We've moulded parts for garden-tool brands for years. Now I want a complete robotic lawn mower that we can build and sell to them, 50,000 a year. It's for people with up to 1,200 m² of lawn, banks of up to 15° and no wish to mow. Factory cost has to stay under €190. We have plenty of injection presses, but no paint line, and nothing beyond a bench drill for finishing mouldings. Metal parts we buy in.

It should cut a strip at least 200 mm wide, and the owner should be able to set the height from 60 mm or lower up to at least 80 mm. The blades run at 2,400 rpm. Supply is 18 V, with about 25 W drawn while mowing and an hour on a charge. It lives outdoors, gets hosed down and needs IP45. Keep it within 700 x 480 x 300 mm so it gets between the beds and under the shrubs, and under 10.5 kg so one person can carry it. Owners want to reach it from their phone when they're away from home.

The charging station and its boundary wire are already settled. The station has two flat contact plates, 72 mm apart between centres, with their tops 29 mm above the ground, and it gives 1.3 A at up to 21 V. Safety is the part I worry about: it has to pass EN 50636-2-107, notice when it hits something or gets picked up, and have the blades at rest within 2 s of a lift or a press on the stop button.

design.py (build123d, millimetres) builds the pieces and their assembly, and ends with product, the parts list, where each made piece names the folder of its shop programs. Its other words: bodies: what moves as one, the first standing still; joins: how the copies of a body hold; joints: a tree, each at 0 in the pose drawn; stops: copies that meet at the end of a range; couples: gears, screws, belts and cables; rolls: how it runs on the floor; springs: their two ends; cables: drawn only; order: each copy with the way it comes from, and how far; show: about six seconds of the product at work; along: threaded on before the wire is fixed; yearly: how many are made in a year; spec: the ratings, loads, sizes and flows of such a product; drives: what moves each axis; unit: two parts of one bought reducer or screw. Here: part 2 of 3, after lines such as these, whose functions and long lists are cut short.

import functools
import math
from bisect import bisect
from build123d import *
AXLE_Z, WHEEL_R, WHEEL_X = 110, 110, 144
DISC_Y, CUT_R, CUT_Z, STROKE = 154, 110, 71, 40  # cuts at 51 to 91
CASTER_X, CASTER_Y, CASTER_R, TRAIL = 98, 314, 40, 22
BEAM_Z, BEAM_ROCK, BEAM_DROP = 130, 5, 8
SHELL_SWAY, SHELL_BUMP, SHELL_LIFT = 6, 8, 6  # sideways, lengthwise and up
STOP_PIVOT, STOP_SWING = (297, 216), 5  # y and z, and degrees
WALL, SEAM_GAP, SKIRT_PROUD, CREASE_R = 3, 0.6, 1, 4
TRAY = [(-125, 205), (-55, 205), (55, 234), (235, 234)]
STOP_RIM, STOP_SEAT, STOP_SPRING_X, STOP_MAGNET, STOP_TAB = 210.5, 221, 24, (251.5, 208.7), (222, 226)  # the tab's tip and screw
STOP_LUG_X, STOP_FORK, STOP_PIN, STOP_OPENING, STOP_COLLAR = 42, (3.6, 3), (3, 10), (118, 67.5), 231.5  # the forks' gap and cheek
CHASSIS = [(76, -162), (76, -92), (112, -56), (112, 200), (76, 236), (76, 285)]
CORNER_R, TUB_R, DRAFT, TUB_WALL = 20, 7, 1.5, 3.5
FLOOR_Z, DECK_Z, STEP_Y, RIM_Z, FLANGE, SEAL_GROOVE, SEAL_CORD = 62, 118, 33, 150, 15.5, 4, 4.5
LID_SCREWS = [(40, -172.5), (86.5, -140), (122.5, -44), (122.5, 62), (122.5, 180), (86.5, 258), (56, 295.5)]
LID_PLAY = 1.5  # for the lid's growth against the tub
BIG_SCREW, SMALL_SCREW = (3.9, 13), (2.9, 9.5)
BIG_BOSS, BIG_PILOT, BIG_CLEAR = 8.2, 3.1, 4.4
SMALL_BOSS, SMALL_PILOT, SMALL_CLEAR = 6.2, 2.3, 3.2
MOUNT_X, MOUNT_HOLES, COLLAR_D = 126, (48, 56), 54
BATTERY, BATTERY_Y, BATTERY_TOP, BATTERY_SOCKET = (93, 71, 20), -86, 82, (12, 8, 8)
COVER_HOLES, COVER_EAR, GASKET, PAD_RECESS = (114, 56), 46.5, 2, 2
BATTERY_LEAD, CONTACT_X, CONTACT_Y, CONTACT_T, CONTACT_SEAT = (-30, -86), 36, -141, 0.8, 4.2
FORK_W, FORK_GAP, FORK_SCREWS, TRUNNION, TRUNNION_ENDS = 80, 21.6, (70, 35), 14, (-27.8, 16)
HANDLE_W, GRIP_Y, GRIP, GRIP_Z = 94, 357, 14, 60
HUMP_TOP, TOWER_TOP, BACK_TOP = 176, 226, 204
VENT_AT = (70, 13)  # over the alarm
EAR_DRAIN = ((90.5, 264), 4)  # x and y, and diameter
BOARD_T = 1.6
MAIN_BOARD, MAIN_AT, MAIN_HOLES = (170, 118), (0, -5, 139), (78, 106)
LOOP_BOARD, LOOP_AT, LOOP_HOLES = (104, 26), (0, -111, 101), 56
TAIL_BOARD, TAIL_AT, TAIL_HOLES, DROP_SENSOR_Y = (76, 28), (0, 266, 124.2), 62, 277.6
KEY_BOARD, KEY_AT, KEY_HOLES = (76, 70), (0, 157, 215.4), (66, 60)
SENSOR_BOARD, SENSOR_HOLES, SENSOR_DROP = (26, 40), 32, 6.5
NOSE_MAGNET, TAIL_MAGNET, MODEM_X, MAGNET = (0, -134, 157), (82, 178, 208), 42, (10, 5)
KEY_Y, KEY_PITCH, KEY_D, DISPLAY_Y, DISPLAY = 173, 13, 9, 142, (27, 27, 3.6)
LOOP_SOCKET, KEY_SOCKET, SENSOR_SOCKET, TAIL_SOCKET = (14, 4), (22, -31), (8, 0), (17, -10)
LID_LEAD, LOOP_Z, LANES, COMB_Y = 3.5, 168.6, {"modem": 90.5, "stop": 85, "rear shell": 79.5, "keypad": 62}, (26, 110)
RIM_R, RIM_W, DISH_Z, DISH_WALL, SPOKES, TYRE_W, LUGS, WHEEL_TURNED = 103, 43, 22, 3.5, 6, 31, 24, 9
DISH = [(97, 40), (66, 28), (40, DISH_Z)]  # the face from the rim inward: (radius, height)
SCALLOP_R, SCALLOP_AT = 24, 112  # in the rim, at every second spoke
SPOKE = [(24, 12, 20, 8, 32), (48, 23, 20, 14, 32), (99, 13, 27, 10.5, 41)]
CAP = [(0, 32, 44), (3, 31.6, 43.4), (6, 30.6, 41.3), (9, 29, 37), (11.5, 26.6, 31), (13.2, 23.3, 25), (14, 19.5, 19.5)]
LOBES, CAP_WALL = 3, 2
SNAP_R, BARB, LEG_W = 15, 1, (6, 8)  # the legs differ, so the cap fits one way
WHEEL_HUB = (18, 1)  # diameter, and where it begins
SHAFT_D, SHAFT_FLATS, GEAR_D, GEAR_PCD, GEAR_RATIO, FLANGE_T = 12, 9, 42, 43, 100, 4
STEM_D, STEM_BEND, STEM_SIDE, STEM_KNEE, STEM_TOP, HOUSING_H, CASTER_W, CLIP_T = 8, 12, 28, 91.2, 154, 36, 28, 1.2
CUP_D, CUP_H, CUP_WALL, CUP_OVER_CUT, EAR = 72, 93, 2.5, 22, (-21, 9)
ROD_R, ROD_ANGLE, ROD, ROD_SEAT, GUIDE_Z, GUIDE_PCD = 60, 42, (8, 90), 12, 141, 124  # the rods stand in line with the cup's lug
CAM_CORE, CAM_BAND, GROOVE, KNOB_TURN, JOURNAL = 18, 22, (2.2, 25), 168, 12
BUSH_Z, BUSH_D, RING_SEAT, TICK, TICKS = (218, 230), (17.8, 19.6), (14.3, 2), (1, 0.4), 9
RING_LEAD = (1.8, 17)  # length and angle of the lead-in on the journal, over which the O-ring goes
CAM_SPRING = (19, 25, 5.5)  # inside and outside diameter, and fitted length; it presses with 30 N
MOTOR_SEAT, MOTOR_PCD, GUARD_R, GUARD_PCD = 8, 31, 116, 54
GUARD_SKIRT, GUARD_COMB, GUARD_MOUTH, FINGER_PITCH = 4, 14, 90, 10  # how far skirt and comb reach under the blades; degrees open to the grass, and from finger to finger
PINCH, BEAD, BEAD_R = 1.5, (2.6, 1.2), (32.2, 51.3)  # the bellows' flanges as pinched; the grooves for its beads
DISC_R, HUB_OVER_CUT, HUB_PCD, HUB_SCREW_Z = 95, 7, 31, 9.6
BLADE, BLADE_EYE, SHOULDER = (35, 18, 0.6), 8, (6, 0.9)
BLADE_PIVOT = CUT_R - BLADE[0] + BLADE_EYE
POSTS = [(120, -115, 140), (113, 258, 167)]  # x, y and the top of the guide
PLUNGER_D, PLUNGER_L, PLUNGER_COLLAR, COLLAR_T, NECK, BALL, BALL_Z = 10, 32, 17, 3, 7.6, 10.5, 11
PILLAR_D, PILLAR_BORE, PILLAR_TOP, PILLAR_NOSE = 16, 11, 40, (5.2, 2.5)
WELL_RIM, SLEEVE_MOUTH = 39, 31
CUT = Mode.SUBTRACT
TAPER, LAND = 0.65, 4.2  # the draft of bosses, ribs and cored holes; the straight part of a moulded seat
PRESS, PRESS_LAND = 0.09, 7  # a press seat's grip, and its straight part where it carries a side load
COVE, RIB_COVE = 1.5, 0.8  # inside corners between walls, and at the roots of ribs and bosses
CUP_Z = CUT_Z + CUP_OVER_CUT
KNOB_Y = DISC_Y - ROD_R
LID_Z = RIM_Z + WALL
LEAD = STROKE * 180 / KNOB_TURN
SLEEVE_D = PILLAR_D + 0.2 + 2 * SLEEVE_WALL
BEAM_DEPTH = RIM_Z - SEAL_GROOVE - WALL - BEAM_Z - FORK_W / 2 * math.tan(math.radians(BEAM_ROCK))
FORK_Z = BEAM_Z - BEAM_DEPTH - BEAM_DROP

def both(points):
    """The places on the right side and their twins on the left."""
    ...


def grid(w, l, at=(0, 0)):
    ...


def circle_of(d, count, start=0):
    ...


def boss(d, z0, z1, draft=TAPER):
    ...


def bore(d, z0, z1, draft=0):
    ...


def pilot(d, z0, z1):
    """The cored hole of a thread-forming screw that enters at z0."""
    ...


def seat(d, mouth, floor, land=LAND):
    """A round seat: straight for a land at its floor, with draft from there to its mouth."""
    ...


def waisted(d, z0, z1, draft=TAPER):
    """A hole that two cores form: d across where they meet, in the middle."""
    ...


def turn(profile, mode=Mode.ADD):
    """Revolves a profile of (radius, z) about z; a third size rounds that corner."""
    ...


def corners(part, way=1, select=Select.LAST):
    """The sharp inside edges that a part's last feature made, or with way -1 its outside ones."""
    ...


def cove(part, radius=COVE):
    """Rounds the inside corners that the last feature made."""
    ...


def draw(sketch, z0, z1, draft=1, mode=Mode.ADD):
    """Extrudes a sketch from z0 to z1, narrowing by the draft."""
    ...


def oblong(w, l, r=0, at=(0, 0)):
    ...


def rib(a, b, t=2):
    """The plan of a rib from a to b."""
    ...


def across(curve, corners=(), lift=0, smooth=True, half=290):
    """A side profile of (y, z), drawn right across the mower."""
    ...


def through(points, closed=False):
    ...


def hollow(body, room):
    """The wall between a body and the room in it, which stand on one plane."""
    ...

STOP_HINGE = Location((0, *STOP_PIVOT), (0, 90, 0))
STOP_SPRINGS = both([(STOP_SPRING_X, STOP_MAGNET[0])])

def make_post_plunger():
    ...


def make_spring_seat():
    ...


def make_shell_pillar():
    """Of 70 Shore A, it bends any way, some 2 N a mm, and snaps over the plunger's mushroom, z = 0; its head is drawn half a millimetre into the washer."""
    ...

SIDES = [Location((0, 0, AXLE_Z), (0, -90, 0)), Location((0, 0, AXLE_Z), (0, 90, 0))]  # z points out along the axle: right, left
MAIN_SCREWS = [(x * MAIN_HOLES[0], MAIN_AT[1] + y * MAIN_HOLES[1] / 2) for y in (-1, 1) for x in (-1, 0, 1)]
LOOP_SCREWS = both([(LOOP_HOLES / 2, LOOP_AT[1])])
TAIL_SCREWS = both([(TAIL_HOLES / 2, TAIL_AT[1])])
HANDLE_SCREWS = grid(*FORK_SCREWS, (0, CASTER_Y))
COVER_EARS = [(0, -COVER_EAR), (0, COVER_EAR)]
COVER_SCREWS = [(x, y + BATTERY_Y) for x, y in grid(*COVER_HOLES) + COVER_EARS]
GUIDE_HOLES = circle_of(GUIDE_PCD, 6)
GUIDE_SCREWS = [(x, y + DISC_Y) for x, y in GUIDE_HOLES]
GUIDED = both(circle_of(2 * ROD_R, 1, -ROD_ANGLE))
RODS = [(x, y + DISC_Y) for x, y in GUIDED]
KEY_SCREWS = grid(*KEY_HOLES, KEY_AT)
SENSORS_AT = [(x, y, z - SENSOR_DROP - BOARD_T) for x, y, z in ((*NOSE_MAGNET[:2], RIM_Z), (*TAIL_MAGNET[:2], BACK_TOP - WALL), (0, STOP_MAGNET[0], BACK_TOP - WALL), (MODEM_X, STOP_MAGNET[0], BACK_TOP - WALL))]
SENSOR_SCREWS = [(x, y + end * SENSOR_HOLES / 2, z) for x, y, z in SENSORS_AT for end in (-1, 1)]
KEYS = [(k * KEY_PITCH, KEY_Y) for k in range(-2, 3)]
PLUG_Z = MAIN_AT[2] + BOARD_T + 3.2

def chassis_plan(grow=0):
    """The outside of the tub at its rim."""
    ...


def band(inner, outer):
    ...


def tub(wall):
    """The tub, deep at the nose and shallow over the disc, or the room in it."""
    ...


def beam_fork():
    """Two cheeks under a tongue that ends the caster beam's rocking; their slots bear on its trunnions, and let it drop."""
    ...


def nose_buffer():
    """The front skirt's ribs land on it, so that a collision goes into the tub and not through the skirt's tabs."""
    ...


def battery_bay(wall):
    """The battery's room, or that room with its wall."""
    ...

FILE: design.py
def make_lower_chassis():
    groove, floor, deck, roof = RIM_Z - SEAL_GROOVE, FLOOR_Z + TUB_WALL, DECK_Z + TUB_WALL, BATTERY_TOP + WALL
    with BuildPart() as chassis:
        add(tub(0))
        # rim: flange, seal groove and screw bosses
        draw(chassis_plan(FLANGE), groove - WALL, groove, 0)
        cove(chassis)
        for inner, outer in ((-TUB_WALL, -1), (4, 6)):
            draw(band(inner, outer), groove, RIM_Z - 1, 0)
        with Locations(*both(LID_SCREWS)):
            boss(BIG_BOSS + 0.4, groove, RIM_Z, 1)
            boss(BIG_BOSS + 0.4, groove, RIM_Z - 15, 1)
        # collars and bosses for the motor flanges
        with Locations(*SIDES):
            boss(COLLAR_D + 8, MOUNT_X, 107, -1)
            for x, y in grid(*MOUNT_HOLES):
                with Locations((x, y)):
                    boss(BIG_BOSS, MOUNT_X, 107, -1)
                draw(rib((x * 0.8, y * 0.8), (x, y), 5), 107, MOUNT_X - 1)
        add([beam_fork(), nose_buffer()])
        add(tub(TUB_WALL), mode=CUT)
        # battery compartment, open below
        add(battery_bay(WALL))
        cove(chassis)
        with Locations(*COVER_SCREWS):
            boss(BIG_BOSS + 0.4, FLOOR_Z, FLOOR_Z + 13, 1)
        # drum round the bellows, with its ribs and the guide's bosses
        with Locations((0, DISC_Y)):
            boss(106, GUIDE_Z - PINCH, DECK_Z, -1)
            cove(chassis)
            for a, b in zip(circle_of(102, 12), circle_of(170, 12)):
                draw(rib(a, b, 2.2), deck - 1, deck + 7)
        with Locations(*GUIDE_SCREWS):
            boss(BIG_BOSS, GUIDE_Z, deck, -TAPER)
        # ribs on the floor under the gearmotors
        for x, y in both([(52, 0), (92, 0)]):
            draw(rib((x, -34), (x, STEP_Y - 1), 2.6), floor - 1, AXLE_Z - GEAR_D / 2 - 5, TAPER)
        # towers and bosses for the boards
        for x, y in MAIN_SCREWS:
            with Locations((x, y)):
                if y < 0:
                    boss(12.5, MAIN_AT[2] - 9, FLOOR_Z if x else BATTERY_TOP, -2)
                    bore(7.5, MAIN_AT[2] - 12, FLOOR_Z if x else BATTERY_TOP, -2)
                boss(SMALL_BOSS, MAIN_AT[2], deck if y > 0 else MAIN_AT[2] - 9, -TAPER)
                pilot(SMALL_PILOT, MAIN_AT[2], deck if y > 0 else MAIN_AT[2] - 9.5)
        with Locations(*LOOP_SCREWS):
            boss(SMALL_BOSS, LOOP_AT[2], roof, -TAPER)
            pilot(SMALL_PILOT, LOOP_AT[2], roof)
        with Locations(*TAIL_SCREWS):
            boss(SMALL_BOSS, TAIL_AT[2], deck, 0)
            boss(SMALL_BOSS + 0.6, DECK_Z, TAIL_AT[2] - 10.5, 1)
            pilot(SMALL_PILOT, TAIL_AT[2], TAIL_AT[2] - 8.6)
        # seats of the charging contacts, each between two ribs, with a recess for its O-ring
        with Locations(*both([(CONTACT_X, CONTACT_Y)])):
            boss(10, floor, FLOOR_Z + CONTACT_SEAT, 1)
            for side in (-1, 1):
                draw(oblong(2, 14, at=(side * 9.2, -2)), FLOOR_Z, FLOOR_Z - CONTACT_T, 0)
            bore(4.2, FLOOR_Z, FLOOR_Z + CONTACT_SEAT)
            bore(7.6, FLOOR_Z, FLOOR_Z + 1.15)
        # the floor is dimpled for the sprue
        boss(14, FLOOR_Z, FLOOR_Z - CONTACT_T, 0)
        bore(12, floor, floor - CONTACT_T, 45)
        # openings and pilot holes
        add(battery_bay(0), mode=CUT)
        with Locations(BATTERY_LEAD):
            bore(18, roof, BATTERY_TOP)
        with Locations((0, DISC_Y)):
            bore(99, GUIDE_Z - PINCH, DECK_Z, -1)
        for places, z0, z1 in ((both(LID_SCREWS), RIM_Z, RIM_Z - 12.5), (GUIDE_SCREWS, GUIDE_Z, deck), (COVER_SCREWS, FLOOR_Z, FLOOR_Z + 10.5)):
            with Locations(*places):
                pilot(BIG_PILOT, z0, z1)
        with Locations(*SIDES):
            with Locations(Rot(0, 0, 90)):
                bore(COLLAR_D + 0.3, MOUNT_X, 104, 1)
            with Locations(*grid(*MOUNT_HOLES)):
                pilot(BIG_PILOT, MOUNT_X, 111.5)
    return chassis.part


def make_chassis_seal():
    with BuildPart() as seal:
        path = chassis_plan(1.5).face().outer_wire()
        with BuildSketch(Plane(path @ 0, z_dir=path % 0)):
            Circle(SEAL_CORD / 2)
        sweep(path=path)
    return seal.part


def lid_humps(wall):
    """Over the main board and its front plugs, under the stop button, under the shell's rear magnet, and over the height unit and the cutter (the console, which narrows between the hatch's heels)."""
    board, plugs, back, magnet, tower, neck = (oblong(w - 2 * wall, l - 2 * wall, r - wall, at) for w, l, r, at in (
        (194, 152, 20, (0, 8)), (100, 44, 12, (0, -64)), (140, 70, 12, (0, 249)), (44, 80, 12, (TAIL_MAGNET[0], TAIL_MAGNET[1] - 10)), (152, 90, 20, (0, 107)), (92, 100, 12, (0, 150))))
    with BuildSketch() as console:
        add([tower, neck])
        fillet(console.vertices().sort_by_distance(neck.bounding_box().center())[:2], 4 + wall)
    for plan, top in ((board, HUMP_TOP), (plugs, HUMP_TOP - 10), (back, BACK_TOP), (magnet, BACK_TOP), (console.sketch, TOWER_TOP)):
        with BuildPart() as hump:
            draw(plan, RIM_Z, top - wall, 2.5)
            fillet(hump.faces().sort_by(Axis.Z)[-1].edges(), 5 - wall)
        yield hump.part


def well_plan(grow):
    """The room in which a sleeve of the shell floats, at the well's rim."""
    w, l = (SLEEVE_D + 2 * (travel + grow) for travel in (SHELL_SWAY, SHELL_BUMP))
    return oblong(w, l, w / 2 - 0.5)


def well_room(plan, mouth, floor):
    with BuildPart() as room:
        draw(plan, mouth, floor, TAPER)
        fillet(room.faces().sort_by_distance((0, 0, floor))[0].edges(), 1.2)
    return room.part


def post_well(z):
    """A drained well round a plunger's guide, whose top is at z; it hangs through the lid's plate, or stands on it."""
    floor, outside = z - 2 * WALL, well_plan(2 + (z + WELL_RIM - RIM_Z) * math.tan(math.radians(TAPER)))
    draw(outside, RIM_Z, z + WELL_RIM, TAPER)
    if floor < RIM_Z:
        draw(outside, RIM_Z, floor, TAPER)
    else:
        add(well_room(well_plan(-0.4), RIM_Z, floor), mode=CUT)
    add(well_room(well_plan(0), z + WELL_RIM, floor + WALL), mode=CUT)
    boss(15, floor + WALL, z, 0)
    boss(15, floor, z + SHELL_LIFT - PLUNGER_L)
    bore(PLUNGER_D + 0.3, z, z - PLUNGER_L, TAPER)
    with Locations((0, -13.5), (0, 13.5)):
        bore(4, floor, floor + WALL)


def comb(y, lanes, z, top):
    """A rib that hangs from the lid; the leads, at z, are pushed into its slots."""
    draw(rib((min(lanes) - 4, y), (max(lanes) + 4, y), 2.4), top + 1, z - 5, TAPER)
    for x in lanes:
        draw(oblong(LID_LEAD - 0.2, 4, at=(x, y)), z + LID_LEAD / 2 + 0.2, z - 5, -TAPER, CUT)


def make_upper_chassis():
    ceiling, mouth = TOWER_TOP - WALL, CUP_Z + CUP_H + EAR[1] + STROKE / 2 + 1
    with BuildPart() as lid:
        # plate with a drip edge round the tub's flange and a tongue on the seal
        draw(chassis_plan(FLANGE + LID_PLAY + 2.5), RIM_Z, LID_Z, 0)
        draw(band(FLANGE + LID_PLAY, FLANGE + LID_PLAY + 2.5), RIM_Z, RIM_Z - 3, 0)
        draw(band(0.5, 2.5), RIM_Z, RIM_Z - 1, 0)
        add(list(lid_humps(0)))
        cove(lid)
        # ears for the shell posts, each between two ribs
        for x, y, z in both(POSTS):
            side, raised = math.copysign(1, x), z > LID_Z
            draw(rib((side * (CHASSIS[0][0] + 12), y), (x, y), 34), RIM_Z, LID_Z, 0)
            for edge, root in ((-10.5, 15), (10.5, -1)):
                draw(rib((side * (66 if raised else root), y + edge), (x - side * 12, y + edge), 2.2), LID_Z - 1, LID_Z + (27 if raised else 11), TAPER)
            with Locations((x, y)):
                post_well(z)
        # the stop button's two lugs, the spigots of its springs, and the boss in its tab
        y, z = STOP_PIVOT
        with BuildPart() as lugs:
            for side in (-1, 1):
                draw(rib((side * STOP_LUG_X, y - 18), (side * STOP_LUG_X, y + 5), STOP_FORK[0] + 0.9), LID_Z - 1, z + 5, TAPER)
            add(across([(y - 19, BACK_TOP - 5), (y - 3, z + 5), (y - 19, z + 5)], smooth=False), mode=CUT)
            with Locations(STOP_HINGE):
                bore(STOP_PIN[0] + 0.3, -60, 60)
        with Locations(*STOP_SPRINGS):
            boss(11.6, BACK_TOP, BACK_TOP + 3, 3)
            bore(8, BACK_TOP + 3, BACK_TOP, 3)
        with Locations((0, STOP_TAB[1])):
            boss(SMALL_BOSS, BACK_TOP, STOP_RIM + WALL)
            pilot(SMALL_PILOT, STOP_RIM + WALL, BACK_TOP - 0.5)
        add(list(lid_humps(WALL)), mode=CUT)
        # sockets for the guide rods, one round and one slotted, and the height cam's bush with the seat of its O-ring
        for at, slot in zip(RODS, (0, 1.4)):
            with Locations(at):
                boss(13.6, mouth, ceiling + 1, -TAPER)
                if slot:
                    draw(oblong(ROD[0] + slot, ROD[0] + 0.1, ROD[0] / 2), ceiling, mouth, -TAPER, CUT)
                else:
                    seat(ROD[0] + 0.1, mouth, ceiling)
                bore(ROD[0] + 3, mouth, mouth + 1.6, 45)
        with Locations((0, KNOB_Y)):
            for d, end in zip(BUSH_D, BUSH_Z):
                boss(d, ceiling, end, 1)
                bore(JOURNAL + 0.25, ceiling, end, -TAPER)
            bore(JOURNAL + 2.4, BUSH_Z[0], BUSH_Z[0] + 1.2, 45)
            bore(RING_SEAT[0], BUSH_Z[1], BUSH_Z[1] - RING_SEAT[1])
            bore(RING_SEAT[0] + 0.6, BUSH_Z[1], BUSH_Z[1] - 1, 20)
            draw(oblong(5, TICK[0], at=(27, 0)), TOWER_TOP, TOWER_TOP - TICK[1], 0, CUT)  # the knob's index
        comb(COMB_Y[0], list(LANES.values()), LOOP_Z, HUMP_TOP - WALL)
        comb(COMB_Y[1], list(LANES.values())[:3], PLUG_Z, RIM_Z)
        # keypad: bosses, key holes, and the window's opening and rebate
        with Locations(*KEY_SCREWS):
            boss(SMALL_BOSS, KEY_AT[2] + BOARD_T, ceiling + 1, -TAPER)
            boss(SMALL_BOSS, TOWER_TOP - 1, TOWER_TOP + 1.5, 2)
            pilot(SMALL_PILOT, KEY_AT[2] + BOARD_T, TOWER_TOP - 0.4)
        with Locations(*KEYS):
            bore(KEY_D + 0.6, ceiling, TOWER_TOP)
        draw(oblong(26, 18, 2, (0, DISPLAY_Y)), ceiling, TOWER_TOP, 0, CUT)
        draw(oblong(37.2, 28.3, 4, (0, DISPLAY_Y)), TOWER_TOP - 1.5, TOWER_TOP, 0, CUT)
        with Locations(*SENSOR_SCREWS):
            boss(SMALL_BOSS, BOARD_T, BOARD_T + SENSOR_DROP + 1, -TAPER)
            pilot(SMALL_PILOT, BOARD_T, SMALL_SCREW[1] + 0.6)
        # the screws' slots point to the round socket, from which the lid grows
        with Locations(*[Location((x, y), math.degrees(math.atan2(y - RODS[0][1], x - RODS[0][0]))) for x, y in both(LID_SCREWS)]):
            draw(oblong(BIG_CLEAR + LID_PLAY, BIG_CLEAR, 2), RIM_Z, LID_Z, 0, CUT)
        with Locations(VENT_AT):
            bore(8, HUMP_TOP, HUMP_TOP - WALL)
        # the pockets between the rear ears' ribs drain outside the seal
        at, d = EAR_DRAIN
        with Locations(*both([at])):
            bore(d, LID_Z, RIM_Z, TAPER)
    return lid.part


def make_window():
    with BuildPart() as window:
        draw(oblong(36, 28, 3.9), 0, 1.5, 0)
    return window.part


def make_keymat():
    """The keypad board clamps its frame under the console; each key ends flush under the foil, and stops just over its switch."""
    sheet = TOWER_TOP - WALL - KEY_AT[2] - BOARD_T
    with BuildPart() as mat:
        draw(oblong(5 * KEY_PITCH + 4, 19, 3), -0.6, sheet)
        draw(oblong(5 * KEY_PITCH, 15, 1.5), -0.6, sheet - 1, 1, CUT)
        with Locations(*[(x, 0) for x, y in KEYS]):
            boss(KEY_D, sheet, sheet + WALL, 25)
            bore(6, sheet - 1, sheet - 0.75)
    return mat.part


FOIL, FOIL_SHEET = (5 * KEY_PITCH + 9, 20, 3), 0.5


def make_key_foil():
    """Neoprene film, self-adhesive but over the keys; it seals their holes from outside, where a finger presses it onto its seat."""
    with BuildPart() as foil:
        with BuildSketch():
            RectangleRounded(*FOIL)
        extrude(amount=FOIL_SHEET)
    return foil.part


def make_battery_cover():
    with BuildPart() as cover:
        draw(oblong(COVER_HOLES[0] + 16, BATTERY[1] + 20, 8), 0, -WALL, 0)
        draw(oblong(18, 2 * COVER_EAR + 13, 8), 0, -WALL, 0)
        draw(oblong(COVER_HOLES[0] - 14, BATTERY[1] + 4, 6), -WALL, -WALL - 2.5, 2)
        draw(oblong(COVER_HOLES[0] - 19, BATTERY[1] - 1, 3.5), 0, -PAD_RECESS, 2, CUT)
        # spacers that set the gasket's squeeze
        with Locations(*grid(*COVER_HOLES), *COVER_EARS):
            boss(7.4, 0, GASKET, 0)
            bore(BIG_CLEAR, GASKET, -WALL)
    return cover.part


GASKET_OUTER, GASKET_INNER, GASKET_SHEET = (BATTERY[0] + 12, BATTERY[1] + 13, 7), (BATTERY[0] + 4, BATTERY[1] + 5, 3), 3
PAD, PAD_SHEET = (70, 40, 4), 6


def make_battery_gasket():
    with BuildPart() as gasket:
        with BuildSketch():
            RectangleRounded(*GASKET_OUTER)
            RectangleRounded(*GASKET_INNER, mode=CUT)
        extrude(amount=GASKET_SHEET)
    return gasket.part


def make_battery_pad():
    with BuildPart() as pad:
        with BuildSketch():
            RectangleRounded(*PAD)
        extrude(amount=PAD_SHEET)
    return pad.part


CONTACT, CONTACT_BEND, CONTACT_HOLE = (16, 7, 36), 3, 4.3  # width, behind and ahead of the screw
CONTACT_RUNS = [(90, 9), (45, 26), (90, 6)]  # each bend and the run after it


def make_charging_contact():
    """A spring that trails down from z = 0 to 6 under the nose's hem; the station's plate slides in under the hem and lifts it by 2."""
    width, behind, ahead = CONTACT
    with BuildPart() as contact:
        with BuildLine(Plane.YZ) as path:
            run, heading = Line((behind, -CONTACT_T / 2), (-ahead, -CONTACT_T / 2)), 180
            for angle, length in CONTACT_RUNS:
                bend = JernArc(run @ 1, (math.cos(math.radians(heading)), math.sin(math.radians(heading))), CONTACT_BEND + CONTACT_T / 2, angle)
                heading += angle
                run = PolarLine(bend @ 1, length, heading)
        with BuildSketch(Plane.XZ.offset(-behind)):
            with Locations((0, -CONTACT_T / 2)):
                Rectangle(width, CONTACT_T)
        sweep(path=path.wire())
        bore(CONTACT_HOLE, 0, -CONTACT_T)
    return contact.part


def board(size, holes):
    with BuildPart() as plate:
        with BuildSketch():
            RectangleRounded(*size, 3)
            with Locations(*holes):
                Circle(SMALL_CLEAR / 2, mode=CUT)
        extrude(amount=BOARD_T)
    return plate.part


MAIN_BOARD_HOLES = [(x, y - MAIN_AT[1]) for x, y in MAIN_SCREWS]
LOOP_BOARD_HOLES = both([(LOOP_HOLES / 2, 0)])
TAIL_BOARD_HOLES = both([(TAIL_HOLES / 2, 0)])
SENSOR_BOARD_HOLES = [(0, -SENSOR_HOLES / 2), (0, SENSOR_HOLES / 2)]


def make_main_board():
    return board(MAIN_BOARD, MAIN_BOARD_HOLES)


def make_loop_board():
    return board(LOOP_BOARD, LOOP_BOARD_HOLES)


def make_tail_board():
    return board(TAIL_BOARD, TAIL_BOARD_HOLES)


def make_keypad_board():
    return board(KEY_BOARD, grid(*KEY_HOLES))


def make_hall_board():
    return board(SENSOR_BOARD, SENSOR_BOARD_HOLES)


# ------------------------------------------------------------------ drive wheels: z points out along the axle
WHEEL_BEARING, SWIVEL_BEARING = (28, 8), (22, 7)  # 6001 and 608: outside diameter and width
BEARING_Z, LIP_Z, SCREW_RING = 2.5, 12, (5.6, 0.75)  # in the motor flange; the recess for a screw's O-ring


def make_motor_flange():
    with BuildPart() as flange:
        draw(oblong(MOUNT_HOLES[0] + 16, MOUNT_HOLES[1] + 12, 8), 0, FLANGE_T)
        turn([(25.2, 0), (COLLAR_D / 2, 0), (COLLAR_D / 2, -2.4), (COLLAR_D / 2 - 0.5, -3), (25.2, -3)])
        turn([(0, 0), (17.4, 0), (17.2, LIP_Z + 0.5), (14.4, LIP_Z + 1.5), (14.3, LIP_Z + 5), (0, LIP_Z + 5)])
        for a, b in zip(circle_of(32, 4, 45), circle_of(58, 4, 45)):
            draw(rib(a, b, 2.4), FLANGE_T - 1, FLANGE_T + 5)
        # seats of the 6001 bearing and the shaft seal, and the O-ring's groove
        seat(WHEEL_BEARING[0] - PRESS, 0, BEARING_Z + WHEEL_BEARING[1], PRESS_LAND)
        bore(WHEEL_BEARING[0] + 0.25, BEARING_Z, 0, -1.2)  # the gearbox's spigot goes in freely; the bearing centres its shaft
        turn([(0, 0), (14.6, 0), (12.5, 2.1), (12.5, BEARING_Z + 8), (9, LIP_Z - 1), (9, LIP_Z), (11, LIP_Z), (11, LIP_Z + 4.5), (11.5, LIP_Z + 5), (0, LIP_Z + 5)], CUT)
        turn([(27.7, 0), (30.3, 0), (30.3, 1.5), (27.7, 1.5)], CUT)
        for places, d in ((grid(*MOUNT_HOLES), BIG_CLEAR), (circle_of(GEAR_PCD, 4), 3.4)):
            with Locations(*places):
                bore(d, 0, FLANGE_T)
        with Locations(*circle_of(GEAR_PCD, 4)):
            bore(SCREW_RING[0], 0, SCREW_RING[1])
    return flange.part


def rim_radius(z):
    return RIM_R - z / 60


def wheel_dish(drop):
    """The wheel as a solid with its spoked face, or the room that lies so much lower."""
    side = 0.7 * drop
    sections = [Wire.make_polygon([(min(r + side, RIM_R - 3 - drop), sign * (half - side), z - drop) for sign, half, z in ((-1, foot, z0), (1, foot, z0), (1, top, z1), (-1, top, z1))]) for r, foot, z0, top, z1 in SPOKE]
    rim = [(RIM_R - drop, 0), (rim_radius(RIM_W - 1.5) - drop, RIM_W - 1.5 - drop), (RIM_R - 2 - drop, RIM_W - drop)]
    with BuildPart() as dish:
        turn([(0, 0), *rim, *[(r - side, z - drop) for r, z in DISH], (0, DISH_Z - drop)])
        with PolarLocations(0, SPOKES):
            add(Solid.make_loft(sections, ruled=True))
        with PolarLocations(SCALLOP_AT, SPOKES // 2, 360 / SPOKES):
            bore(2 * (SCALLOP_R + drop), TYRE_W + 1 - drop, RIM_W + 1, -3)
    return dish.part


def make_wheel():
    # ribs behind the face
    with BuildPart() as room:
        add(wheel_dish(DISH_WALL))
        for start, root in ((0, 10), (180 / SPOKES, 19.5)):
            with PolarLocations(0, SPOKES, start):
                draw(rib((root, 0), (RIM_R, 0), 2.6), RIM_W, 4, TAPER, CUT)
    with BuildPart() as wheel:
        add(wheel_dish(0))
        add(room.part, mode=CUT)
        boss(WHEEL_HUB[0] + 5.4, DISH_Z, WHEEL_HUB[1])
        # labyrinth ring round the flange's hub, against wound grass
        turn([(18, DISH_Z - 1), (21, DISH_Z - 1), (20.5, -7), (18.5, -7)])
        # windows for the cap's legs, and the room of the hub that is moulded in
        for way, width in zip((-1, 1), LEG_W):
            draw(oblong(width + 0.6, 3, at=(0, way * (SNAP_R - 1.25))), DISH_Z - DISH_WALL, DISH_Z, -3, CUT)
        bore(WHEEL_HUB[0], WHEEL_HUB[1], DISH_Z)
    return wheel.part


def make_wheel_hub():
    """Knurled outside; the nut clamps it on the shaft's hexagon, against the shoulder."""
    d, foot = WHEEL_HUB
    with BuildPart() as hub:
        boss(d, foot, DISH_Z, 0)
        with BuildSketch(Plane.XY.offset(foot)):
            RegularPolygon(SHAFT_FLATS / 2 + 0.03, 6, major_radius=False)
        extrude(amount=DISH_Z, mode=CUT)
        bore(SHAFT_FLATS + 1.4, foot, foot + 0.7, 45)
    return hub.part


def make_tyre():
    # the tread
    middle, base = TYRE_W / 2, RIM_R + 2.6
    with BuildPart() as tyre:
        # two staggered rows of lugs
        for end, start in ((0, 0), (TYRE_W, 180 / LUGS)):
            with PolarLocations(0, LUGS, start):
                draw(oblong(6, 8, 1.5, (WHEEL_R - 3, 0)), middle, end, 2)
        turn([(0, 0), (base - 0.3, 0), (base, middle), (base - 0.6, TYRE_W), (0, TYRE_W)])
        turn([(0, 0), (RIM_R, 0), (rim_radius(TYRE_W), TYRE_W), (0, TYRE_W)], CUT)
    return tyre.part


def cap_body(wall):
    """The cap as a solid, or the room so far inside it."""
    sections = []
    for z, waist, reach in CAP:
        rise = z / CAP[-1][0]
        radius = lambda angle: reach * waist / (waist + (reach - waist) * math.sin(math.radians(LOBES * angle / 2)) ** 2) - 1.1 * wall * math.sqrt(1 - rise ** 2)
        sections.append(Wire([through([Vector(radius(angle), 0, z - wall * rise).rotate(Axis.Z, angle) for angle in range(60, 420, 10)], closed=True)]))
    return Solid.make_loft(sections)


CATCH = DISH_Z - DISH_WALL - SPOKE[0][4]


def make_hub_cap():
    """z = 0 lies on the spokes; two legs reach through the wheel and hook behind it, on ramps that let go at a firm pull."""
    top, r = CAP[-1][0] - CAP_WALL + 0.5, SNAP_R
    leg = [(r - 1.8, top), (r - 1.4, CATCH - 3), (r - 0.4, CATCH - 3), (r + BARB, CATCH - 1), (r + BARB, CATCH - 0.55), (r, CATCH), (r + BARB + 0.05, 0), (r + BARB + 0.2, top)]
    with BuildPart() as legs:
        for way, width in zip((-1, 1), LEG_W):
            with BuildPart():
                add(across([(way * y, z) for y, z in leg], smooth=False, half=width))
                draw(oblong(width, 3 * r), CATCH - 3, top, -TAPER, Mode.INTERSECT)
    with BuildPart() as cap:
        add([hollow(cap_body(0), cap_body(CAP_WALL)), legs.part])
    return cap.part


# ------------------------------------------------------------------ casters
def make_caster_beam():
    """An H-section with two trunnions along y, the front one for the magnet, and a pad on each flank for the fork's cheeks."""
    depth, h, front = BEAM_DEPTH, HOUSING_H / 2, TRUNNION_ENDS[0]
    pockets = both([(15.8 + 28.5 * k, 0) for k in range(3)])
    with BuildPart() as beam:
        add(across([(way * (FORK_GAP / 2 + 0.1 - (depth + z) * math.tan(math.radians(TAPER))), z) for way, z in ((-1, -depth), (1, -depth), (1, depth), (-1, depth))], smooth=False, half=FORK_W / 2))
        for way in (-1, 1):
            draw(oblong(2 * CASTER_X, 20), 0, way * depth)
            with Locations(*pockets):
                draw(oblong(26, 14.4, 2.5), way * depth, way * 1.6, 1, CUT)
            cove(beam)
        with Locations(*pockets):
            bore(4, -2, 2)  # drains
        with Locations(*both([(CASTER_X, 0)])):
            for way in (-1, 1):
                boss(27.4, 0, way * h, TAPER)
            # seats of two 608 bearings
            waisted(18.6, -h, h)
            for way in (-1, 1):
                seat(SWIVEL_BEARING[0] - PRESS, way * h, way * (h - SWIVEL_BEARING[1]))
                bore(SWIVEL_BEARING[0] + 0.8, way * h, way * (h - 1), 45)
        with Locations(Rot(-90, 0, 0)):
            boss(TRUNNION, -FORK_GAP / 2 - 1, FORK_GAP / 2 + 1, 0)
            for end in TRUNNION_ENDS:
                boss(TRUNNION, math.copysign(FORK_GAP / 2 + 1, end), end)
                bore(8.2, 0, end, -TAPER)
            seat(MAGNET[0] + 0.1, front, front + MAGNET[1])
    return beam.part


def make_carrying_handle():
    """Its plate closes the fork and catches the beam; its grip hangs behind the casters, just inside the tail's hem."""
    front, under, gusset = CASTER_Y - 24, FORK_Z - WALL, HANDLE_W / 2 - 6
    with BuildPart() as handle:
        draw(oblong(HANDLE_W, GRIP, 4, (0, GRIP_Y)), FORK_Z, GRIP_Z, TAPER)
        fillet(handle.faces().sort_by(Axis.Z)[0].edges(), 3)
        with BuildPart() as plate:
            draw(rib((0, front), (0, GRIP_Y - 3), HANDLE_W - 2), FORK_Z, under, 0)
            with BuildPart() as gussets:
                for x, y in both([(gusset, front)]):
                    draw(rib((x, y), (x, GRIP_Y), 3.2), under, GRIP_Z, TAPER)
                add(across([(front + 2, under), (GRIP_Y, under), (GRIP_Y, GRIP_Z + 4), (GRIP_Y - GRIP / 2 + 1, GRIP_Z + 4), (front + 2, under - 2)], smooth=False), mode=Mode.INTERSECT)
        fillet(corners(handle, 1, Select.ALL).filter_by_position(Axis.X, 0.5 - gusset, gusset - 0.5), COVE)
        draw(oblong(HANDLE_W - 2 * WALL, GRIP - 2 * WALL, 2.5, (0, GRIP_Y)), FORK_Z, GRIP_Z + WALL, TAPER, CUT)
        cove(handle)
        with Locations(*HANDLE_SCREWS):
            bore(BIG_CLEAR, FORK_Z, under)
        # drains
        with Locations(*both([(18, CASTER_Y)])):
            bore(12, FORK_Z, under)
        with Locations(*both([(30, GRIP_Y)])):
            bore(4, GRIP_Z + WALL, GRIP_Z)
    return handle.part


STEM_END = -CASTER_W / 2 - 6
STEM = [(0, 0, STEM_TOP), (0, 0, STEM_KNEE), (STEM_SIDE, TRAIL, STEM_KNEE), (STEM_SIDE, TRAIL, CASTER_R), (STEM_END, TRAIL, CASTER_R)]


def make_caster_stem():
    with BuildPart() as stem:
        with BuildLine() as path:
            FilletPolyline(*STEM, radius=STEM_BEND)
        with BuildSketch(Plane.XY.offset(STEM_TOP)):
            Circle(STEM_D / 2)
        sweep(path=path.wire())
        chamfer(stem.faces().filter_by(GeomType.PLANE).edges(), 0.5)
    return stem.part


def make_caster_wheel():
    h, r = CASTER_W / 2, CASTER_R
    half = [(0, h), (7.2, h), (7.5, 1.6, COVE), (r - 3.6, 1.6, COVE), (r - 3.3, h - 2), (r - 1.6, h - 2), (r - 0.4, h - 5)]
    with BuildPart() as wheel:
        turn([*half, (r, 0), *[(x, -z, *corner) for x, z, *corner in half[::-1]]])
        for way in (-1, 1):
            for a, b in zip(circle_of(13, 6), circle_of(2 * r - 5.6, 6)):
                draw(rib(a, b, 2.2), 0, way * (h - 4))
        waisted(STEM_D + 0.2, -h, h)
    return wheel.part


# ------------------------------------------------------------------ cutter and height unit
GUARD_SCREWS = circle_of(GUARD_PCD, 6, 90)
MOTOR_SCREWS = circle_of(MOTOR_PCD, 4, 45)
EAR_BORE = ROD[0] + 0.2
LEAD_WAY = 195  # the cutter lead leaves the cup at this angle
LUG_W, LUG_TIP = 3.8, CAM_CORE + 0.4


def lead_notch():
    with BuildPart() as notch:
        with Locations(Rot(0, 0, LEAD_WAY)):
            draw(oblong(12, 14, at=(CUP_D / 2, 0)), CUP_H, CUP_H - 16, 3)
    return notch.part


def groove_width(r):
    """Half the height cam's groove at this radius, along its axis."""
    return GROOVE[0] + (r - CAM_CORE) * math.tan(math.radians(GROOVE[1]))


def lug_radius(r):
    """Of the cone that runs in the groove with 0.1 of play a side."""
    return groove_width(r) * math.cos(math.atan(LEAD / (2 * math.pi * r))) - 0.1


def bead_groove(r, z):
    """It opens downward at z."""
    width, depth = BEAD
    turn([(r - width / 2, z), (r + width / 2, z), (r + width / 2, z + depth), (r - width / 2, z + depth)], CUT)


def ear_window(side):
    """It opens outward, and leaves of an ear's bore a short land at each end."""
    (foot, top), (x, y), r = EAR, GUIDED[side > 0], EAR_BORE / 2 + 0.4
    with BuildPart() as window:
        with Locations(Location((x, y, CUP_H + (foot + top) / 2), (0, side * 90, 0))):
            draw(oblong(top - foot - 2 * LAND, 2 * r), -r, CUP_D, -1.5)
        fillet(window.edges().sort_by_distance((0, y, CUP_H + (foot + top) / 2)).filter_by(Axis.Z)[:2], r - 0.5)
    return window.part

def make_motor_cup():
    with BuildPart() as cup:
        boss(CUP_D, CUP_H, 0)
        # ears on the guide rods, each on a shelf and a web
        for at in GUIDED:
            draw(rib((0, 0), at, 14), CUP_H, CUP_H - WALL, 0)
            draw(rib((0, 0), at, 3), CUP_H, CUP_H + EAR[0] + 2, TAPER)
            with Locations(at):
                for end in EAR:
                    boss(14.4, CUP_H, CUP_H + end)
        # the lug that runs in the height cam: a cone with two flats
        root = ROD_R - CUP_D / 2 + CUP_WALL
        with BuildPart() as lug:
            with Locations(Location((0, -ROD_R, CUP_H), (-90, 0, 0))):
                turn([(0, LUG_TIP), (lug_radius(LUG_TIP), LUG_TIP), (lug_radius(CAM_BAND), CAM_BAND), (lug_radius(CAM_BAND), root), (0, root)])
            for at in both([(LUG_W / 2 + 2, CAM_BAND - ROD_R)]):
                for end in (-5, 5):
                    draw(oblong(4, 12, at=at), CUP_H, CUP_H + end, -1, CUT)
        bore(CUP_D - 2 * CUP_WALL, CUP_H, WALL, TAPER)
        for x, y in GUARD_SCREWS:
            with Locations((x, y)):
                boss(BIG_BOSS, WALL, 13)
            draw(rib((x, y), (x * 1.24, y * 1.24), 4), WALL, 12)
        # the motor stands on four pads, centred by the ring round its shaft seal
        boss(20.6, WALL, MOTOR_SEAT, 0)
        with Locations(*MOTOR_SCREWS):
            boss(8, WALL, MOTOR_SEAT)
            bore(3.4, 0, MOTOR_SEAT)
            bore(SCREW_RING[0], MOTOR_SEAT, MOTOR_SEAT - SCREW_RING[1])
        turn([(0, 0), (6, 0), (6, 1.5), (8, 1.5), (8, MOTOR_SEAT - 0.5), (8.5, MOTOR_SEAT), (0, MOTOR_SEAT)], CUT)
        with Locations(*GUARD_SCREWS):
            pilot(BIG_PILOT, 0, 10.5)
        with Locations(*GUIDED):
            bore(EAR_BORE, CUP_H + EAR[1], CUP_H + EAR[0])
        bead_groove(BEAD_R[0], 0)
        add([lead_notch(), ear_window(-1), ear_window(1)], mode=CUT)
    return cup.part


CAM_FOOT, CAM_BORE = 1, 2 * CAM_CORE - 4  # over the guide; at the foot


def make_cutter_guide():
    with BuildPart() as guide:
        with BuildSketch():
            Circle(GUIDE_PCD / 2 + 7)
            with Locations((0, -ROD_R)):
                Circle(CAM_CORE)
            Circle(CUP_D / 2 + 1.5, mode=CUT)
            with Locations(*GUIDE_HOLES):
                Circle(BIG_CLEAR / 2, mode=CUT)
        extrude(amount=WALL)
        # a skirt round the drum keeps the plate flat on the bellows
        turn([(53.3, 0), (56, 0), (55.8, -8), (53.5, -8)])
        fillet(max(corners(guide), key=lambda edge: edge.length), COVE)
        # the rods are pressed into their seats, and shut in by the lid
        with Locations(*GUIDED):
            boss(13, 0, WALL - ROD_SEAT - 2.5)
            seat(ROD[0] - PRESS, WALL, WALL - ROD_SEAT, PRESS_LAND)
            bore(9.4, WALL, WALL - 1, 45)
        # the height cam turns on a spigot
        r = CAM_BORE / 2 - 0.15
        with Locations((0, -ROD_R, WALL)):
            turn([(r - 2.4, 0), (r, 0), (r - 0.07, 6), (r - 1, 7), (r - 2.2, 7)])
        fillet(min(corners(guide), key=lambda edge: edge.length), RIB_COVE)
        bead_groove(BEAD_R[1], 0)
    return guide.part


BELLOWS_FLANGE = PINCH + 0.5
BELLOWS_TOP = GUIDE_Z - CUP_Z + BELLOWS_FLANGE


def make_bellows():
    """Six folds between two flanges, each with a bead: the lower is pinched under the cup, the upper on the drum, both by a quarter."""
    inner, outer, t, flange, folds, top = 39, 47, 2.4, BELLOWS_FLANGE, 6, BELLOWS_TOP
    z0, z1 = flange + 1.5, top - flange - 1.5
    zigzag = [((inner, outer)[k % 2], z0 + (z1 - z0) * k / (2 * folds - 1)) for k in range(2 * folds)]
    half, rise = BEAD[0] / 2 - 0.3, BEAD[1]
    low, high = ([(r + half, z), (r + half - 0.3, z + rise), (r - half + 0.3, z + rise), (r - half, z)] for r, z in zip(BEAD_R, (flange, top)))
    with BuildPart() as bellows:
        with BuildSketch(Plane.XZ) as section:
            Polygon((low[-1][0], 0), (inner + t / 2, 0), *[(r + t / 2, z) for r, z in zigzag], (outer + t / 2, top - flange), (high[0][0], top - flange), *high,
                    (outer - t / 2, top), *[(r - t / 2, z) for r, z in zigzag[::-1]], (inner - t / 2, flange), *low, align=None)
            fillet(section.vertices().filter_by_position(Axis.Y, z0 + 1, z1 - 1), 0.6)
        revolve(axis=Axis.Z)
    return bellows.part


# The height cam, from the lug's place at mid stroke: its foot, its roof, the end of its journal, and its end.
CAM_Z = CUP_Z + CUP_H
CAM = [z - CAM_Z for z in (GUIDE_Z + WALL + CAM_FOOT, TOWER_TOP - WALL - CAM_SPRING[2], BUSH_Z[1] - 0.4 + RING_LEAD[0], BUSH_Z[1] + 7)]
CAM_MIDDLE, LUG_ANGLE, BAND_TURN = 45, 6, 182  # degrees: the groove's middle, what the lug takes of its ends, and the band each way
KNOB_STUB, KNOB_FLAT, KNOB_SEAT = 9, 3.2, 2.5


def helical(profile, each_way):
    """A profile of (radius, z), swept along the cam's helix so many degrees each way from its middle."""
    rise = LEAD * each_way / 360
    with BuildPart() as band:
        with BuildLine() as path:
            Helix(LEAD, 2 * rise, CAM_BAND, (0, 0, -rise))
        with BuildSketch(Plane.XZ):
            Polygon(*[(r, z - rise) for r, z in profile], align=None)
        sweep(path=path.wire(), is_frenet=True)
    return band.part.rotate(Axis.Z, CAM_MIDDLE - each_way)


def make_height_cam():
    """A barrel cam: less than one turn lifts the cup through its stroke, and the groove's ends stop it."""
    foot, roof, journal, top = CAM
    inside, lip = CAM_CORE - 0.5, 1.2
    with BuildPart() as cam:
        boss(2 * CAM_CORE, foot, roof, 0)
        add(helical([(r, way * (2 * groove_width(CAM_BAND) + lip - groove_width(r))) for r, way in ((inside, -1), (CAM_BAND, -1), (CAM_BAND, 1), (inside, 1))], BAND_TURN))
        add(helical([(r, way * groove_width(r)) for r, way in ((CAM_CORE + 0.1, -1), (CAM_BAND + 1, -1), (CAM_BAND + 1, 1), (CAM_CORE + 0.1, 1))], KNOB_TURN + LUG_ANGLE), mode=CUT)
        r = CAM_SPRING[1] / 2 + 0.3
        turn([(r, roof), (r + 1.8, roof), (r + 1.6, roof + 2.5), (r + 0.4, roof + 2.5)])  # centres the spring
        # the journal: straight under the O-ring, and ending in its lead-in
        r, (lead, angle) = JOURNAL / 2 - 0.1, RING_LEAD
        turn([(0, roof), (JOURNAL / 2, roof), (r, journal - lead - 2), (r, journal - lead, 1), (r - lead * math.tan(math.radians(angle)), journal, 0.3), (0, journal)])
        boss(KNOB_STUB, journal, top)
        with Locations(*[Location((0, 0, 0), (0, 0, CAM_MIDDLE + angle)) * Pos(KNOB_FLAT + 2, 0) for angle in (0, 180)]):
            draw(oblong(4, 12), journal, top, -TAPER, CUT)
        bore(CAM_BORE, foot, roof - WALL, TAPER)
        bore(6.6, roof - WALL, top - 10, TAPER)
        pilot(SMALL_PILOT, top, top - 8)
    return cam.part


def make_height_knob():
    """z = 0 lies on the cam's end; its ticks grow with the cutting height, 5 mm from one to the next."""
    face, top, foot, skirt = KNOB_SEAT, 6, BUSH_Z[1] - CAM_Z - CAM[-1], -9
    with BuildPart() as knob:
        turn([(22, skirt), (21.7, top - 1.5), (20.2, top), (5, top), (4.8, face), (SMALL_CLEAR / 2, face), (SMALL_CLEAR / 2, 0), (KNOB_STUB / 2, 0), (KNOB_STUB / 2 + 0.08, foot),
              (8.6, foot), (8.7, top - 2.4, COVE), (19.3, top - 2.4, COVE), (19.7, skirt)])
        with Locations((0, -KNOB_FLAT - 1.17), (0, KNOB_FLAT + 1.17)):
            draw(oblong(8, 2.4), 0, foot, TAPER)
        bore(JOURNAL + 0.2, foot, foot + RING_LEAD[0], 5)  # room for the journal's end
        with PolarLocations(21.6, 18):
            boss(3, skirt, top - 2, 1)
        for k in range(TICKS):
            with Locations(Rot(0, 0, KNOB_TURN * (2 * k / (TICKS - 1) - 1))):
                draw(rib((17 - k, 0), (19.5, 0), TICK[0]), top, top - TICK[1], 0, CUT)
    return knob.part


def make_blade_guard():
    """z = 0 lies under the cup. Its skirt and comb reach under the blades, but for the mouth at the front, behind the tub, where the grass comes in."""
    t, top, rim, skirt, land = 2.5, -PINCH, 1 - CUP_OVER_CUT, -CUP_OVER_CUT - GUARD_SKIRT, BEAD_R[0] - BEAD[0] / 2
    with BuildPart() as guard:
        turn([(21.6, 0), (land - 0.2, 0), (land, top), (GUARD_R - 12, top, 3 + t), (GUARD_R - 2, top - 6, 3 + t), (GUARD_R, rim + 2.5), (GUARD_R, rim), (GUARD_R - t, rim),
              (GUARD_R - 4.3, top - 7.5, 3), (GUARD_R - 12.7, top - t, 3), (21.6, top - t)])
        start, fingers = GUARD_MOUTH / 2 - 90, (360 - GUARD_MOUTH) // FINGER_PITCH
        with BuildSketch(Plane.XZ.rotated((0, 0, start))):
            Polygon((GUARD_R - t, rim), (GUARD_R, rim), (GUARD_R - 0.1, skirt), (GUARD_R - t + 0.1, skirt), align=None)
        revolve(revolution_arc=360 - GUARD_MOUTH)
        with PolarLocations(GUARD_R - t / 2 - 0.1, fingers, start + FINGER_PITCH / 2, 360 - GUARD_MOUTH):
            draw(oblong(t - 0.5, 12), skirt, -CUP_OVER_CUT - GUARD_COMB)
        for a, b in zip(circle_of(106, 12), circle_of(2 * GUARD_R - 28, 12)):
            draw(rib(a, b, 1.8), top - 1, top + 2, 0)
        with Locations(*GUARD_SCREWS):
            bore(BIG_CLEAR, 0, top - t)
    return guard.part


HUB = [(14, -2.5, 0), (42, 0, 3.5), (16.5, 3.5, 13)]  # pilot, flange and boss: (diameter, from, to)
HUB_HOLES, HUB_BORE, HUB_FLOOR, HUB_CLEAR = circle_of(HUB_PCD, 3, 60), 8.02, 1, 4.5
HUB_PAD, HUB_LUG, HUB_FLAT, DIE_DRAFT = (8.5, 6), (10.2, 8.4), 0.5, 2  # round the disc's screws: diameter and height; round the set screw: reach and width


def hub_casting():
    """Three lugs and three flats keep it in balance; one lug takes the set screw, and one flat the gate."""
    (pilot_d, foot, face), (flange_d, _, back), (boss_d, _, top) = HUB
    with BuildPart() as hub:
        boss(pilot_d, face, foot, 3)
        boss(flange_d, face, back, 3)
        with PolarLocations(flange_d / 2 - HUB_FLAT + 2, 3):
            draw(oblong(4, 12), face, back, -3, CUT)
        with BuildSketch(mode=Mode.PRIVATE) as plan:
            Circle(boss_d / 2)
            with PolarLocations(HUB_LUG[0] / 2, 3):
                RectangleRounded(*HUB_LUG, 1.5)
            fillet(plan.vertices().filter_by(lambda v: abs(math.hypot(v.X, v.Y) - boss_d / 2) < 0.01), 1)
        draw(plan.sketch, back, top, DIE_DRAFT)
        cove(hub, 1)
        with Locations(*HUB_HOLES):
            boss(HUB_PAD[0], back, HUB_PAD[1], 5)
        cove(hub, RIB_COVE)
        bore(HUB_CLEAR, HUB_FLOOR, foot, -3)
        # a rounded relief at the pilot's root, so that the disc lies flat
        r = pilot_d / 2
        turn([(r, face), (r + 0.05, face + 0.9, 0.6), (r + 1.6, face + 0.9, 0.6), (r + 2, face)], CUT)
    return hub.part


def make_cutter_hub():
    """A screw draws the floor of its bore against the shaft's end; the set screw, on the flat, takes the torque."""
    top = HUB[-1][2]
    with BuildPart() as hub:
        add(hub_casting())
        bore(HUB_BORE, HUB_FLOOR, top)
        bore(HUB_BORE + 1, top, top - 0.6, 45)
        with Locations(*HUB_HOLES):
            bore(4, 0, HUB_PAD[1])  # M4
        with Locations(Location((0, 0, HUB_SCREW_Z), (0, 90, 0))):
            bore(4, 0, HUB_LUG[0])  # M4
    return hub.part


BLADE_PIVOTS = circle_of(2 * BLADE_PIVOT, 3)


def make_cutting_disc():
    """z = 0 is the blades' cutting plane."""
    under, top = SHOULDER[1], HUB_OVER_CUT
    with BuildPart() as disc:
        turn([(HUB[0][0] / 2 + 0.1, top), (27, top), (50, under + WALL), (DISC_R - 3, under + WALL), (DISC_R - 2.6, top + 1), (DISC_R - 0.3, top + 1), (DISC_R, under), (49.6, under), (26.6, top - WALL), (HUB[0][0] / 2 + 0.1, top - WALL)])
        for a, b in zip(circle_of(64, 6), circle_of(2 * DISC_R - 4, 6)):
            draw(rib(a, b, 2.2), top - 3.2, top, 1)
        with Locations(*BLADE_PIVOTS):
            boss(11, under + 1, under + 12, 1)
            bore(5.05, under, under + 9.5, TAPER)
        with Locations(*HUB_HOLES):
            bore(4.4, top, top - WALL)
    return disc.part


BLADE_BEVEL, BLADE_HOLE = 20, SHOULDER[0] + 0.2


def make_blade():
    length, width, t = BLADE
    bevel = t / math.tan(math.radians(BLADE_BEVEL))
    with BuildPart() as blade:
        with BuildSketch(Plane.YZ.offset(-BLADE_EYE)):
            Polygon((-width / 2, 0), (width / 2, 0), (width / 2 - bevel, t), (bevel - width / 2, t), align=None)
        extrude(amount=length)
        bore(BLADE_HOLE, 0, t)
    return blade.part


BLADE_HEAD, BLADE_SHANK, BLADE_SLOT, RELIEF = (10, 2.4), 7.5, (1.2, 1.2), (3, 1.1)


def make_blade_screw():
    """M4, with a shoulder on which the blade swings; the shank points up."""
    (head, h), (d, t) = BLADE_HEAD, SHOULDER
    with BuildPart() as screw:
        turn([(0, -h), (head / 2 - 0.8, -h), (head / 2, 0.8 - h), (head / 2, 0), (d / 2, 0), (d / 2, t),
              (RELIEF[0] / 2, t), (RELIEF[0] / 2, t + RELIEF[1]), (2, t + RELIEF[1]), (2, t + BLADE_SHANK), (0, t + BLADE_SHANK)])
        draw(oblong(head + 1, BLADE_SLOT[0]), -h, BLADE_SLOT[1] - h, 0, CUT)
    return screw.part


# ------------------------------------------------------------------ bought parts
def turned(profile):
    with BuildPart() as part:
        turn(profile)
    return part.part


def ring(inner, outer, height):
    return turned([(inner / 2, 0), (outer / 2, 0), (outer / 2, height), (inner / 2, height)])


def make_tapping_screw(d, length):
    head, h = 1.9 * d, 0.83 * d
    return turned([(0, h), (head / 3, h), (head / 2, 0.58 * h), (head / 2, 0), (d / 2, 0), (d / 2, 0.8 * d - length), (d / 10, -length), (0, -length)])


def make_machine_screw(d, length, head, h, crown):
    with BuildPart() as screw:
        turn([(0, h), (crown / 2, h), (head / 2, h / 3), (head / 2, 0), (d / 2, 0), (d / 2, -length), (0, -length)])
        with BuildSketch(Plane.XY.offset(h)):
            RegularPolygon(0.3 * d, 6, major_radius=False)
        extrude(amount=-h / 2, mode=CUT)
    return screw.part


def make_set_screw():
    return turned([(0, 0), (2, 0), (2, -5.5), (1.55, -6), (0, -6)])


def make_lock_nut(d, flats, hexagon, height):
    with BuildPart() as nut:
        with BuildSketch():
            RegularPolygon(flats / 2, 6, major_radius=False)
        extrude(amount=hexagon)
        boss(0.94 * flats, hexagon, height, 15)
        bore(d, 0, height)
    return nut.part


def make_insert(d, length):
    return turned([(d / 2, 0), (d / 2 + 0.5, 0), (d / 2 + 0.5, -length), (d / 2, -length)])


def make_pin(d, length):
    c = d / 10
    return turned([(0, 0), (d / 2 - c, 0), (d / 2, c), (d / 2, length - c), (d / 2 - c, length), (0, length)])


def make_magnet():
    return turned([(0, 0), (MAGNET[0] / 2, 0), (MAGNET[0] / 2, MAGNET[1]), (0, MAGNET[1])])


def make_o_ring(inner, cord):
    with BuildPart() as seal:
        Torus((inner + cord) / 2, cord / 2)
    return seal.part


def make_shaft_seal(shaft, outer, width):
    """DIN 3760, form A: the lip is drawn onto its shaft."""
    r, big = shaft / 2, outer / 2
    return turned([(big, 0), (big, width), (r + 0.8, width), (r - 0.15, 1.2), (r + 0.5, 0.4), (r + 1.4, 0.6), (r + 1.9, width - 1.4), (big - 1.3, width - 1.4), (big - 1.3, 0)])


def make_vent():
    return turned([(0, 3), (5, 3), (6, 2), (6, 0), (4.1, 0), (4.1, -WALL), (4.6, -WALL), (3.6, -WALL - 2.5), (2, -WALL - 2.5), (2, 1), (0, 1)])


def make_ring_terminal():
    with BuildPart() as terminal:
        boss(8, 0, 0.8, 0)
        draw(oblong(7, 3.4, at=(4.5, 0)), 0, 0.8, 0)
        with Locations(Location((0, 0, 1.8), (0, 90, 0))):
            boss(3.8, 7, 14, 0)
        bore(4.3, 0, 0.8)
    return terminal.part


def make_battery():
    """Five 18650 cells side by side, with their protection board, in a sleeve; a keyed socket stands on its top, z = 0."""
    with BuildPart() as pack:
        with BuildSketch(Plane.XZ):
            with Locations((0, -BATTERY[2] / 2)):
                RectangleRounded(BATTERY[0], BATTERY[2], 9)
        extrude(amount=BATTERY[1] / 2, both=True)
        draw(oblong(*BATTERY_SOCKET[:2], 1, (BATTERY_LEAD[0], BATTERY_LEAD[1] - BATTERY_Y)), 0, BATTERY_SOCKET[2], 0)
    return pack.part


def make_modem():
    with BuildPart() as modem:
        add(board(SENSOR_BOARD, SENSOR_BOARD_HOLES))
        draw(oblong(16, 18, at=(-4, 0)), BOARD_T, BOARD_T + 2.3, 0)
        draw(oblong(4.5, 12, at=SENSOR_SOCKET), BOARD_T, BOARD_T + 6, 0)
    return modem.part


def make_display():
    with BuildPart() as display:
        draw(oblong(*DISPLAY[:2], 1), 0, 1.6, 0)
        draw(oblong(DISPLAY[0] - 0.4, 19), 1.6, DISPLAY[2], 0)
    return display.part


# The gearmotor lies behind z = 0, its shaft points to +z
GEAR_L, MOTOR_L, GEAR_FACE, CARRIER_Z, SHAFT_END = 48, 50, (50, 10), -14, 54
FLATS_Z = (WHEEL_X + WHEEL_HUB[1] - MOUNT_X, WHEEL_X + DISH_Z - 2 - MOUNT_X)  # the hexagon ends inside the hub, so that the nut clamps it


def make_gearbox():
    with BuildPart() as case:
        boss(GEAR_D, 0, -GEAR_L, 0)
        boss(GEAR_FACE[0], 0, -GEAR_FACE[1], 0)
        boss(27.9, 0, BEARING_Z, 0)
        bore(24, 1, BEARING_Z)
        bore(SHAFT_D + 0.06, CARRIER_Z, BEARING_Z)
        bore(34, CARRIER_Z + 6.1, -GEAR_L)
        with Locations(*circle_of(GEAR_PCD, 4)):
            bore(3, 0, -8)
    return case.part


def make_gearbox_output():
    with BuildPart() as output:
        boss(33, CARRIER_Z + 6, 3 - GEAR_L, 0)
        boss(SHAFT_D, CARRIER_Z, FLATS_Z[0], 0)
        with BuildSketch(Plane.XY.offset(FLATS_Z[0])):
            RegularPolygon(SHAFT_FLATS / 2, 6, major_radius=False)
        extrude(amount=FLATS_Z[1] - FLATS_Z[0])
        boss(8, FLATS_Z[1], SHAFT_END, 0)  # M8
        bore(8, -GEAR_L, 12 - GEAR_L)
    return output.part


def stator(length):
    """A motor's can with its windings and end shields, behind z = 0."""
    return turned([(4.03, 0), (GEAR_D / 2, 0), (GEAR_D / 2, 1 - length), (GEAR_D / 2 - 1, -length), (0, -length), (0, 3 - length), (4.03, 3 - length), (4.03, 10 - length), (12.4, 10 - length), (12.4, -8), (4.03, -8)])


def rotor(length):
    return turned([(0, 0), (4, 0), (4, -8.1), (12, -8.1), (12, 10.1 - length), (4, 10.1 - length), (4, 4 - length), (0, 4 - length)])


def make_wheel_stator():
    with BuildPart() as can:
        add(stator(MOTOR_L))
    return can.part


def make_wheel_rotor():
    with BuildPart() as armature:
        add(rotor(MOTOR_L))
        boss(7, 0, 11, 0)  # sun pinion
    return armature.part


CUTTER_L, CUTTER_FLAT, CUTTER_TAP = 62, 3.5, 11
CUTTER_SHAFT = CUP_OVER_CUT + MOTOR_SEAT - HUB_OVER_CUT - HUB_FLOOR


def make_cutter_stator():
    with BuildPart() as can:
        add(stator(CUTTER_L))
        add(ring(8.06, 15.9, 1.4))
        with Locations(*MOTOR_SCREWS):
            bore(3, 0, -6)
    return can.part


def make_cutter_rotor():
    with BuildPart() as armature:
        add(rotor(CUTTER_L))
        boss(8, 0, CUTTER_SHAFT, 0)
        draw(oblong(2, 8, at=(CUTTER_FLAT + 1, 0)), MOTOR_SEAT + 2, CUTTER_SHAFT, 0, CUT)
        bore(4, CUTTER_SHAFT, CUTTER_SHAFT - CUTTER_TAP)  # M4
    return armature.part


# ------------------------------------------------------------------ places
UP = Rot(180, 0, 0)  # a screw that goes in from below
FLANGES = [side * Pos(0, 0, MOUNT_X) for side in SIDES]
WHEELS = [side * Location((0, 0, WHEEL_X), (0, 0, WHEEL_TURNED)) for side in SIDES]
CUP, DISC = Pos(0, DISC_Y, CUP_Z), Pos(0, DISC_Y, CUT_Z)
CUTTER, HUB_AT = CUP * Pos(0, 0, MOTOR_SEAT) * UP, DISC * Pos(0, 0, HUB_OVER_CUT)
BLADES = [DISC * Rot(0, 0, 120 * k) * Pos(BLADE_PIVOT, 0, 0) for k in range(3)]
CAM_AT, KNOB_AT = Location((0, KNOB_Y, CAM_Z), (0, 0, 90 - CAM_MIDDLE)), Pos(0, KNOB_Y, CAM_Z + CAM[-1])
SWIVELS = [Pos(x, y, 0) for x, y in both([(CASTER_X, CASTER_Y)])]
CASTERS = [swivel * Location((0, TRAIL, CASTER_R), (0, 90, 0)) for swivel in SWIVELS]
SWIVEL_BEARINGS = [swivel * Pos(0, 0, z) for swivel in SWIVELS for z in (BEAM_Z - HOUSING_H / 2, BEAM_Z + HOUSING_H / 2 - SWIVEL_BEARING[1])]
PLUNGERS = [Pos(at) for at in both(POSTS)]
PILLAR_SEAT = PILLAR_TOP - PILLAR_NOSE[1]
CONTACTS = [Pos(x, y, FLOOR_Z) for x, y in both([(CONTACT_X, CONTACT_Y)])]
SENSORS = [Location((x, y, z + BOARD_T), (0, 180, 0)) for x, y, z in SENSORS_AT]  # their parts face down
DOOR_Z, CATCH_Z = FLOOR_Z - GASKET, TRAY[0][1]

if __name__ == "__main__":
    big, small = make_tapping_screw(*BIG_SCREW), make_tapping_screw(*SMALL_SCREW)
    cap_screw, button_screw = make_machine_screw(3, 10, 5.5, 3, 5), make_machine_screw(4, 8, 7.6, 2.2, 3.1)
    magnet, clip, hall_board = make_magnet(), ring(STEM_D, 12, CLIP_T), make_hall_board()
    flange, wheel, tyre, cap = make_motor_flange(), make_wheel(), make_tyre(), make_hub_cap()
    stem, caster_wheel, contact = make_caster_stem(), make_caster_wheel(), make_charging_contact()
    plunger, spring_seat, pillar, washer = make_post_plunger(), make_spring_seat(), make_shell_pillar(), ring(3.2, 9, 0.8)
    blade, blade_screw, screw_ring = make_blade(), make_blade_screw(), make_o_ring(3, 1)
    assembly = Compound(children=[
        # chassis
        Location() * make_lower_chassis(),  # Lower chassis-1
